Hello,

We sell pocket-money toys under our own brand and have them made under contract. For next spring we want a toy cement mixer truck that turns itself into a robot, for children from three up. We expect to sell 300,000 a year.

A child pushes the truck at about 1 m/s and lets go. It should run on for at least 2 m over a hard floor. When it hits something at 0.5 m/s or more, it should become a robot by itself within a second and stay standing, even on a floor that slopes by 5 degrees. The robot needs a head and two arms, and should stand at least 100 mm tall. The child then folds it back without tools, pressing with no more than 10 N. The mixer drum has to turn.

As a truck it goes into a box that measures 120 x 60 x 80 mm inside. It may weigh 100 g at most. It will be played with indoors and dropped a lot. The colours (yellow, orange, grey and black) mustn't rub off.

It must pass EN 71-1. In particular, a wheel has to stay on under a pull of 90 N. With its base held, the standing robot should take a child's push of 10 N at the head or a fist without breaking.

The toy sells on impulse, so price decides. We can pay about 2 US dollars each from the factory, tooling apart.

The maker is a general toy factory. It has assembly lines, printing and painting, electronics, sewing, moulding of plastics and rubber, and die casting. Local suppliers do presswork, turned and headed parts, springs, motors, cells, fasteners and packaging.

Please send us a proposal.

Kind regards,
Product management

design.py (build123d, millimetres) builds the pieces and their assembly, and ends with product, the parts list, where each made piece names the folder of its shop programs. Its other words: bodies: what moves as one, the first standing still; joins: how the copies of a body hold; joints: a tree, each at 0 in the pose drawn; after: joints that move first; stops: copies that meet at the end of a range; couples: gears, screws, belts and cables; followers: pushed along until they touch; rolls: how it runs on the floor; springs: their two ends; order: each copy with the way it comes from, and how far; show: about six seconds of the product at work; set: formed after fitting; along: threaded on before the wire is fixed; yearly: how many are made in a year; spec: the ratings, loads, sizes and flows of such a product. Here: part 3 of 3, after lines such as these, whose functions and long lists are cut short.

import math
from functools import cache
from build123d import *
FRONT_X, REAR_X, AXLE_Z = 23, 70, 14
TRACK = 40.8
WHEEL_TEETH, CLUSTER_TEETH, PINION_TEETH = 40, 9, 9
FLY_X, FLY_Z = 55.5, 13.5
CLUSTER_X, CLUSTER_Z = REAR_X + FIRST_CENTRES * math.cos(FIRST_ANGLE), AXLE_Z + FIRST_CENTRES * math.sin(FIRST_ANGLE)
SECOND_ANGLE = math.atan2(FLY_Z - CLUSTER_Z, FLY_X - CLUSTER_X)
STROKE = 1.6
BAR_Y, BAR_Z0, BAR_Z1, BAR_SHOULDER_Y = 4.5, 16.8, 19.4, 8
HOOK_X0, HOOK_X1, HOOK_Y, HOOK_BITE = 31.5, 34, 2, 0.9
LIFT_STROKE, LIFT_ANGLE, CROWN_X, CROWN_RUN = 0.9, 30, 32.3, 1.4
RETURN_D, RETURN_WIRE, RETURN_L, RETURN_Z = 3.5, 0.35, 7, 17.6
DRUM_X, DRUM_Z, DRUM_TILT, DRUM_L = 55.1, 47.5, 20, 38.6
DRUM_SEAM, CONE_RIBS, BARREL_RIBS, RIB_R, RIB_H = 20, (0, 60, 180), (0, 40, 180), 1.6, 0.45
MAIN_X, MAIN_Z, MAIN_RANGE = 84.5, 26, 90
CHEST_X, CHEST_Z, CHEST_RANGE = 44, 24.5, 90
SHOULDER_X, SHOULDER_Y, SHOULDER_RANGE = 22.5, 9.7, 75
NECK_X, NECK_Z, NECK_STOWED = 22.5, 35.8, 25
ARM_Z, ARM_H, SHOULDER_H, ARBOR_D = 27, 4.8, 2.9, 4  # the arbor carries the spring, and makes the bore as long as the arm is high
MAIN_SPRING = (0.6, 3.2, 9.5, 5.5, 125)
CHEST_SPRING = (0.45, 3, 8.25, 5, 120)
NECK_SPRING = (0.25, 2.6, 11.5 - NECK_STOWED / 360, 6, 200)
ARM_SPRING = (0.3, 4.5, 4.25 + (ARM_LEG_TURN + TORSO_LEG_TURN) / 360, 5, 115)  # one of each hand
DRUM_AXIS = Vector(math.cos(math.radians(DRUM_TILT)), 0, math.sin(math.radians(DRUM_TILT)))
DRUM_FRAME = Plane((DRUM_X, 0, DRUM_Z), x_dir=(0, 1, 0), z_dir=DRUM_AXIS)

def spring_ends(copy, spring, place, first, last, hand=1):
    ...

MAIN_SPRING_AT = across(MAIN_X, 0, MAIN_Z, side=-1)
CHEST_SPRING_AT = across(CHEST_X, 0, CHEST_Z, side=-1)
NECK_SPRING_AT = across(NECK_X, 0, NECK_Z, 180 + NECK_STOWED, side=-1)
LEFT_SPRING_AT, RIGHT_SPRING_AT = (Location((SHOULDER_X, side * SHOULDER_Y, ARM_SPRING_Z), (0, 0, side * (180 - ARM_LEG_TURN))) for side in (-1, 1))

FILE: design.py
YELLOW, ORANGE, GREY, BLACK = "#ffc316 plastic", "#ffa90a plastic", "#8d99a3 plastic", "#111316 plastic"
ACETAL, PIN_STEEL = "acetal (POM)", "cold-heading steel C10C"
MADE = {
    "Cab": ("ABS", YELLOW), "Bed": ("ABS", YELLOW), "Hub": ("ABS", YELLOW), "Drum half": ("ABS", ORANGE),
    "Bumper": ("ABS", GREY), "Pedestal": ("ABS", GREY), "Hopper bracket": ("ABS", GREY),
    "Head": ("ABS", GREY), "Arm left": ("ABS", GREY), "Arm right": ("ABS", GREY),
    "Glazing": ("ABS", BLACK), "Cab carrier": ("ABS", BLACK), "Leg frame": ("ABS", BLACK), "Torso cover": ("ABS", BLACK),
    "Chassis deck": ("ABS", BLACK), "Chassis pan": ("ABS", BLACK), "Gear case left": ("ABS", BLACK), "Gear case right": ("ABS", BLACK),
    "Trigger slide": (ACETAL, BLACK), "Axle gear": (ACETAL, "white plastic"), "Pinion": (ACETAL, "white plastic"),
    "Cluster gear": (ACETAL, "white plastic"), "Cluster pinion": (ACETAL, "white plastic"),
    "Tyre": ("TPE", "#2a2f33 rubber"), "Flywheel disc": ("steel DC01", "zinc steel"),
    "Axle": (PIN_STEEL, "nickel"), "Gear shaft": (PIN_STEEL, "nickel"), "Cluster shaft": (PIN_STEEL, "nickel"),
    "Hinge pin": (PIN_STEEL, "nickel"), "Neck pin": (PIN_STEEL, "nickel"), "Shoulder pin": (PIN_STEEL, "nickel"),
    "Main spring": ("spring steel", "steel"), "Chest spring": ("spring steel", "steel"), "Neck spring": ("spring steel", "steel"),
    "Arm spring": ("spring steel", "steel"), "Arm spring left": ("spring steel", "steel"),
    "Trigger spring": ("spring steel", "steel"), "Clutch spring": ("spring steel", "steel"),
}
STAKED = ("Gear case left", "Trigger slide", "Pedestal", "Hopper bracket")
UP, DOWN, LEFT, RIGHT, AHEAD = [0, 0, 1], [0, 0, -1], [0, -1, 0], [0, 1, 0], [-1, 0, 0]
TRIPPED = {"trigger": LIFT_STROKE}  # the barb is off the ledge; the rest of the stroke lifts the body
LIFTED = {"main": 5}
NECK_RANGE = 180 - NECK_STOWED
# the sprung hinges: place, axis, and the angle that each opens by
HINGES = {
    "main": {"at": [MAIN_X, 0, MAIN_Z], "axis": RIGHT, "angle": MAIN_RANGE},
    "chest": {"at": [CHEST_X, 0, CHEST_Z], "axis": LEFT, "angle": CHEST_RANGE},
    "neck": {"at": [NECK_X, 0, NECK_Z], "axis": LEFT, "angle": NECK_RANGE},
    "left shoulder": {"at": [SHOULDER_X, -SHOULDER_Y, ARM_Z], "axis": DOWN, "angle": SHOULDER_RANGE},
    "right shoulder": {"at": [SHOULDER_X, SHOULDER_Y, ARM_Z], "axis": UP, "angle": SHOULDER_RANGE},
}


def sprung(name, on, moves, **more):
    hinge = HINGES[name]
    return {"name": name, "type": "hinge", "on": on, "moves": moves, "at": hinge["at"], "axis": hinge["axis"], "range": [0, hinge["angle"]], **more}


def put(copies, way=None, travel=30, **more):
    return {"put": copies, **({"from": way, "travel": travel} if way else {}), **more}


def copies(name, *numbers):
    return [f"{name}-{n}" for n in numbers]


product = {
    "name": "Transforming cement mixer toy",
    "yearly": 300000,
    "pieces": {
        **{name: {"folder": name.lower().replace(" ", "_"), "material": material, "finish": finish, **({"set": True} if name in STAKED else {})} for name, (material, finish) in MADE.items()},
        "Screw": {"bought": "TAPPING 2x8"},
    },
    "bodies": {
        "chassis": ["Chassis deck-1", "Chassis pan-1", "Gear case left-1", "Gear case right-1", *copies("Screw", 1, 2, 3)],
        "front wheels": ["Axle-1", *copies("Hub", 1, 2), *copies("Tyre", 1, 2)],
        "rear wheels": ["Axle-2", "Axle gear-1", *copies("Hub", 3, 4), *copies("Tyre", 3, 4)],
        "cluster": ["Cluster shaft-1", "Cluster pinion-1", "Cluster gear-1", "Clutch spring-1"],  # as one until the clutch slips
        "flywheel": ["Pinion-1", "Gear shaft-1", *copies("Flywheel disc", 1, 2, 3, 4)],
        "trigger": ["Trigger slide-1", "Bumper-1"],
        "body": ["Leg frame-1", "Torso cover-1", "Bed-1", "Pedestal-1", "Hopper bracket-1", "Hinge pin-1", "Neck pin-1", *copies("Shoulder pin", 1, 2), *copies("Screw", 6, 7, 8)],
        "drum": copies("Drum half", 1, 2),
        "cab": ["Cab carrier-1", "Cab-1", "Glazing-1", "Hinge pin-2", *copies("Screw", 4, 5, 9, 10)],
        "head": ["Head-1"],
        "left arm": ["Arm left-1"],
        "right arm": ["Arm right-1"],
    },
    "joins": [
        ["Gear case left-1", "Gear case right-1", "stake"],
        *[[f"Hub-{n}", f"Axle-{(n + 1) // 2}", "press"] for n in (1, 2, 3, 4)],
        *[[f"Tyre-{n}", f"Hub-{n}", "press"] for n in (1, 2, 3, 4)],
        ["Axle gear-1", "Axle-2", "press"],
        ["Cluster pinion-1", "Cluster shaft-1", "press"],
        *[[copy, "Gear shaft-1", "press"] for copy in ("Pinion-1", *copies("Flywheel disc", 1, 2, 3, 4))],
        ["Trigger slide-1", "Bumper-1", "stake"],
        ["Pedestal-1", "Bed-1", "stake"],
        ["Hopper bracket-1", "Bed-1", "stake"],
        ["Drum half-1", "Drum half-2", "glue"],  # solvent cement; the pegs only locate
        ["Glazing-1", "Cab-1", "snap"],
        *[[pin, "Leg frame-1", "press"] for pin in ("Hinge pin-1", *copies("Shoulder pin", 1, 2))],
        ["Hinge pin-2", "Cab carrier-1", "press"],
        ["Neck pin-1", "Torso cover-1", "press"],
    ],

    "joints": [
        {"name": "front axle", "type": "hinge", "on": "chassis", "moves": "front wheels", "at": [FRONT_X, 0, AXLE_Z], "axis": LEFT},
        {"name": "rear axle", "type": "hinge", "on": "chassis", "moves": "rear wheels", "at": [REAR_X, 0, AXLE_Z], "axis": LEFT},
        {"name": "cluster", "type": "hinge", "on": "chassis", "moves": "cluster", "at": [CLUSTER_X, 0, CLUSTER_Z], "axis": LEFT},
        {"name": "flywheel", "type": "hinge", "on": "chassis", "moves": "flywheel", "at": [FLY_X, 0, FLY_Z], "axis": LEFT},
        {"name": "trigger", "type": "slide", "on": "chassis", "moves": "trigger", "at": [FRONT_X, 0, BAR_Z0 + 1], "axis": [1, 0, 0], "range": [0, STROKE], "after": LIFTED},
        sprung("main", "chassis", "body", after=TRIPPED, holds_by=["Trigger slide-1", "Leg frame-1"]),
        sprung("chest", "body", "cab"),
        sprung("neck", "body", "head"),
        *[sprung(f"{side} shoulder", "body", f"{side} arm") for side in ("left", "right")],
        {"name": "drum", "type": "hinge", "on": "body", "moves": "drum", "at": [DRUM_X, 0, DRUM_Z], "axis": list(DRUM_AXIS)},
    ],
    "stops": [
        *[{"joint": "trigger", "at": at, "between": ["Trigger slide-1", "Chassis deck-1"]} for at in (0, STROKE)],
        *[{"joint": "main", "at": at, "between": ["Leg frame-1", "Chassis deck-1"]} for at in (0, MAIN_RANGE)],
        *[{"joint": "chest", "at": at, "between": ["Cab carrier-1", "Leg frame-1"]} for at in (0, CHEST_RANGE)],
        *[{"joint": "neck", "at": at, "between": ["Head-1", "Torso cover-1"]} for at in (0, NECK_RANGE)],
        *[{"joint": f"{side} shoulder", "at": at, "between": [f"Arm {side}-1", "Leg frame-1"]} for side in ("left", "right") for at in (0, SHOULDER_RANGE)],
    ],
    # only the body is latched: the cab rests on its skids, and holds head and arms in, so all unfold together as the body rises
    "followers": [
        {"joint": "chest", "between": ["Cab carrier-1", "Chassis deck-1"], "toward": 1},
        {"joint": "neck", "between": ["Head-1", "Cab-1"], "toward": 1},
        *[{"joint": f"{side} shoulder", "between": [f"Arm {side}-1", "Cab-1"], "toward": 1} for side in ("left", "right")],
    ],
    "couples": [
        {"follows": "cluster", "drive": "rear axle", "ratio": -WHEEL_TEETH / CLUSTER_TEETH, "between": ["Cluster pinion-1", "Axle gear-1"]},
        {"follows": "flywheel", "drive": "cluster", "ratio": -WHEEL_TEETH / PINION_TEETH, "between": ["Pinion-1", "Cluster gear-1"]},
    ],
    "springs": [
        {"copy": "Trigger spring-1", "from": ["trigger", [HOOK_X1, 0, RETURN_Z]], "to": ["chassis", [HOOK_X1 + RETURN_L, 0, RETURN_Z]]},
        spring_ends("Main spring-1", MAIN_SPRING, MAIN_SPRING_AT, "chassis", "body"),
        spring_ends("Chest spring-1", CHEST_SPRING, CHEST_SPRING_AT, "cab", "body"),
        spring_ends("Neck spring-1", NECK_SPRING, NECK_SPRING_AT, "head", "body"),
        spring_ends("Arm spring left-1", ARM_SPRING, LEFT_SPRING_AT, "left arm", "body", -1),
        spring_ends("Arm spring-1", ARM_SPRING, RIGHT_SPRING_AT, "right arm", "body"),
    ],
    "rolls": {"along": AHEAD, "wheels": [["front axle", "Tyre-1"], ["rear axle", "Tyre-3"]]},
    "order": [
        {"group": "flywheel", "steps": [put(["Gear shaft-1"]), put(["Pinion-1"], LEFT, 12), *[put([disc], RIGHT, 12) for disc in copies("Flywheel disc", 1, 2, 3, 4)]]},
        {"group": "cluster", "steps": [put(["Cluster shaft-1"]), *[put([copy], LEFT, 15) for copy in ("Clutch spring-1", "Cluster gear-1", "Cluster pinion-1")]]},
        {"group": "rear axle", "steps": [put(["Axle-2"]), put(["Axle gear-1"], LEFT)]},
        {"group": "train", "steps": [put(["@cluster"]), put(["@rear axle"], LEFT, 40), put(["@flywheel"], [math.cos(SECOND_ANGLE), 0, math.sin(SECOND_ANGLE)], 20)]},
        {"group": "motor", "steps": [put(["@train"]), put(["Gear case left-1"], LEFT), put(["Gear case right-1"], RIGHT)]},
        {"group": "trigger", "steps": [put(["Trigger slide-1"]), put(["Bumper-1"], AHEAD, 15), put(["Trigger spring-1"], [1, 0, 0], 10)]},
        {"group": "shell", "steps": [put(["Cab-1"]), put(["Glazing-1"], DOWN, 35)]},
        # each sprung hinge is joined and pinned open, while a cradle, pocket or arbor holds its coil in line: the free leg is then
        # wound by 30 to 45 degrees only (8 N mm at the main hinge), and the rest of the preload comes from folding the finished joint
        {"group": "robot", "steps": [
            put(["Leg frame-1"]),
            *[put([f"Arm {side}-1"], UP, 15, turn=HINGES[f"{side} shoulder"]) for side in ("left", "right")],
            put(["Arm spring left-1", "Arm spring-1"], UP, 15),
            put(["Torso cover-1"], UP, 15),
            put(["Screw-6", *copies("Shoulder pin", 1, 2)], UP, 15),
            put(["Neck spring-1"], UP, 15),
            put(["Head-1"], UP, turn=HINGES["neck"]),
            put(["Neck pin-1"], LEFT),
            put(["Chest spring-1"], DOWN, 15),
            put(["Cab carrier-1"], DOWN, 20, turn=HINGES["chest"]),
            put(["Hinge pin-2"], LEFT, 40),
            put(["@shell"], UP, 40),  # with the chest open, so that head and arms needn't be held in; drawn shut
            put(copies("Screw", 4, 5, 9, 10), DOWN, 20),
        ]},
        {"group": "mixer", "steps": [put(["Drum half-1"]), put(["Drum half-2"], list((Location(DRUM_FRAME) * Rot(0, 0, -DRUM_SEAM)).y_axis.direction * -1), 20), put(["Pedestal-1"], list(-DRUM_AXIS), 15), put(["Hopper bracket-1"], [1, 0, 0], 35), put(["Bed-1"], DOWN, 20)]},
        *[{"group": f"wheel {n}", "steps": [put([f"Hub-{n}"]), put([f"Tyre-{n}"], RIGHT if n % 2 else LEFT, 15)]} for n in (1, 2, 3, 4)],
        put(["Chassis deck-1"]),
        put(["Main spring-1"], UP, 15),
        put(["@robot"], UP, turn=HINGES["main"]),
        put(["Hinge pin-1"], LEFT, 40),
        put(["@trigger"], path=[[LIFT_STROKE, 0, 0], [0, 0, -30]]),
        put(["@mixer"], UP, 40),
        put(copies("Screw", 7, 8), DOWN, 30),  # through the motor's window; later they are reached with the robot standing
        put(["@motor"], DOWN),
        put(["Axle-1"], DOWN, 15),
        put(["Chassis pan-1"], DOWN, 20),
        put(copies("Screw", 1, 2, 3), DOWN, 15),
        *[put([f"@wheel {n}"], LEFT if n % 2 else RIGHT, 20) for n in (1, 2, 3, 4)],
    ],
    "show": [
        {"move": {"drum": 360}, "seconds": 1.2},  # turned by a finger: nothing drives it
        {"move": {"roll": 140}, "seconds": 1.5},
        {"move": TRIPPED, "seconds": 0.3},
        {"move": {"trigger": STROKE, **LIFTED}, "seconds": 0.2},
        {"move": {"main": 12, "trigger": 0}, "seconds": 0.2},  # the hook is back long before the body is up
        {"move": {"main": MAIN_RANGE}, "seconds": 1.6},
        {"move": {"roll": 200}, "seconds": 1},
    ],
    "spec": {
        "size": [102, 53, 70],
        "grams": 80,
        "loads": [{"on": "Hub-1", "newtons": 90, "way": LEFT, "at": [FRONT_X, -TRACK / 2, AXLE_Z]}],  # a wheel stays on under this pull
    },
}
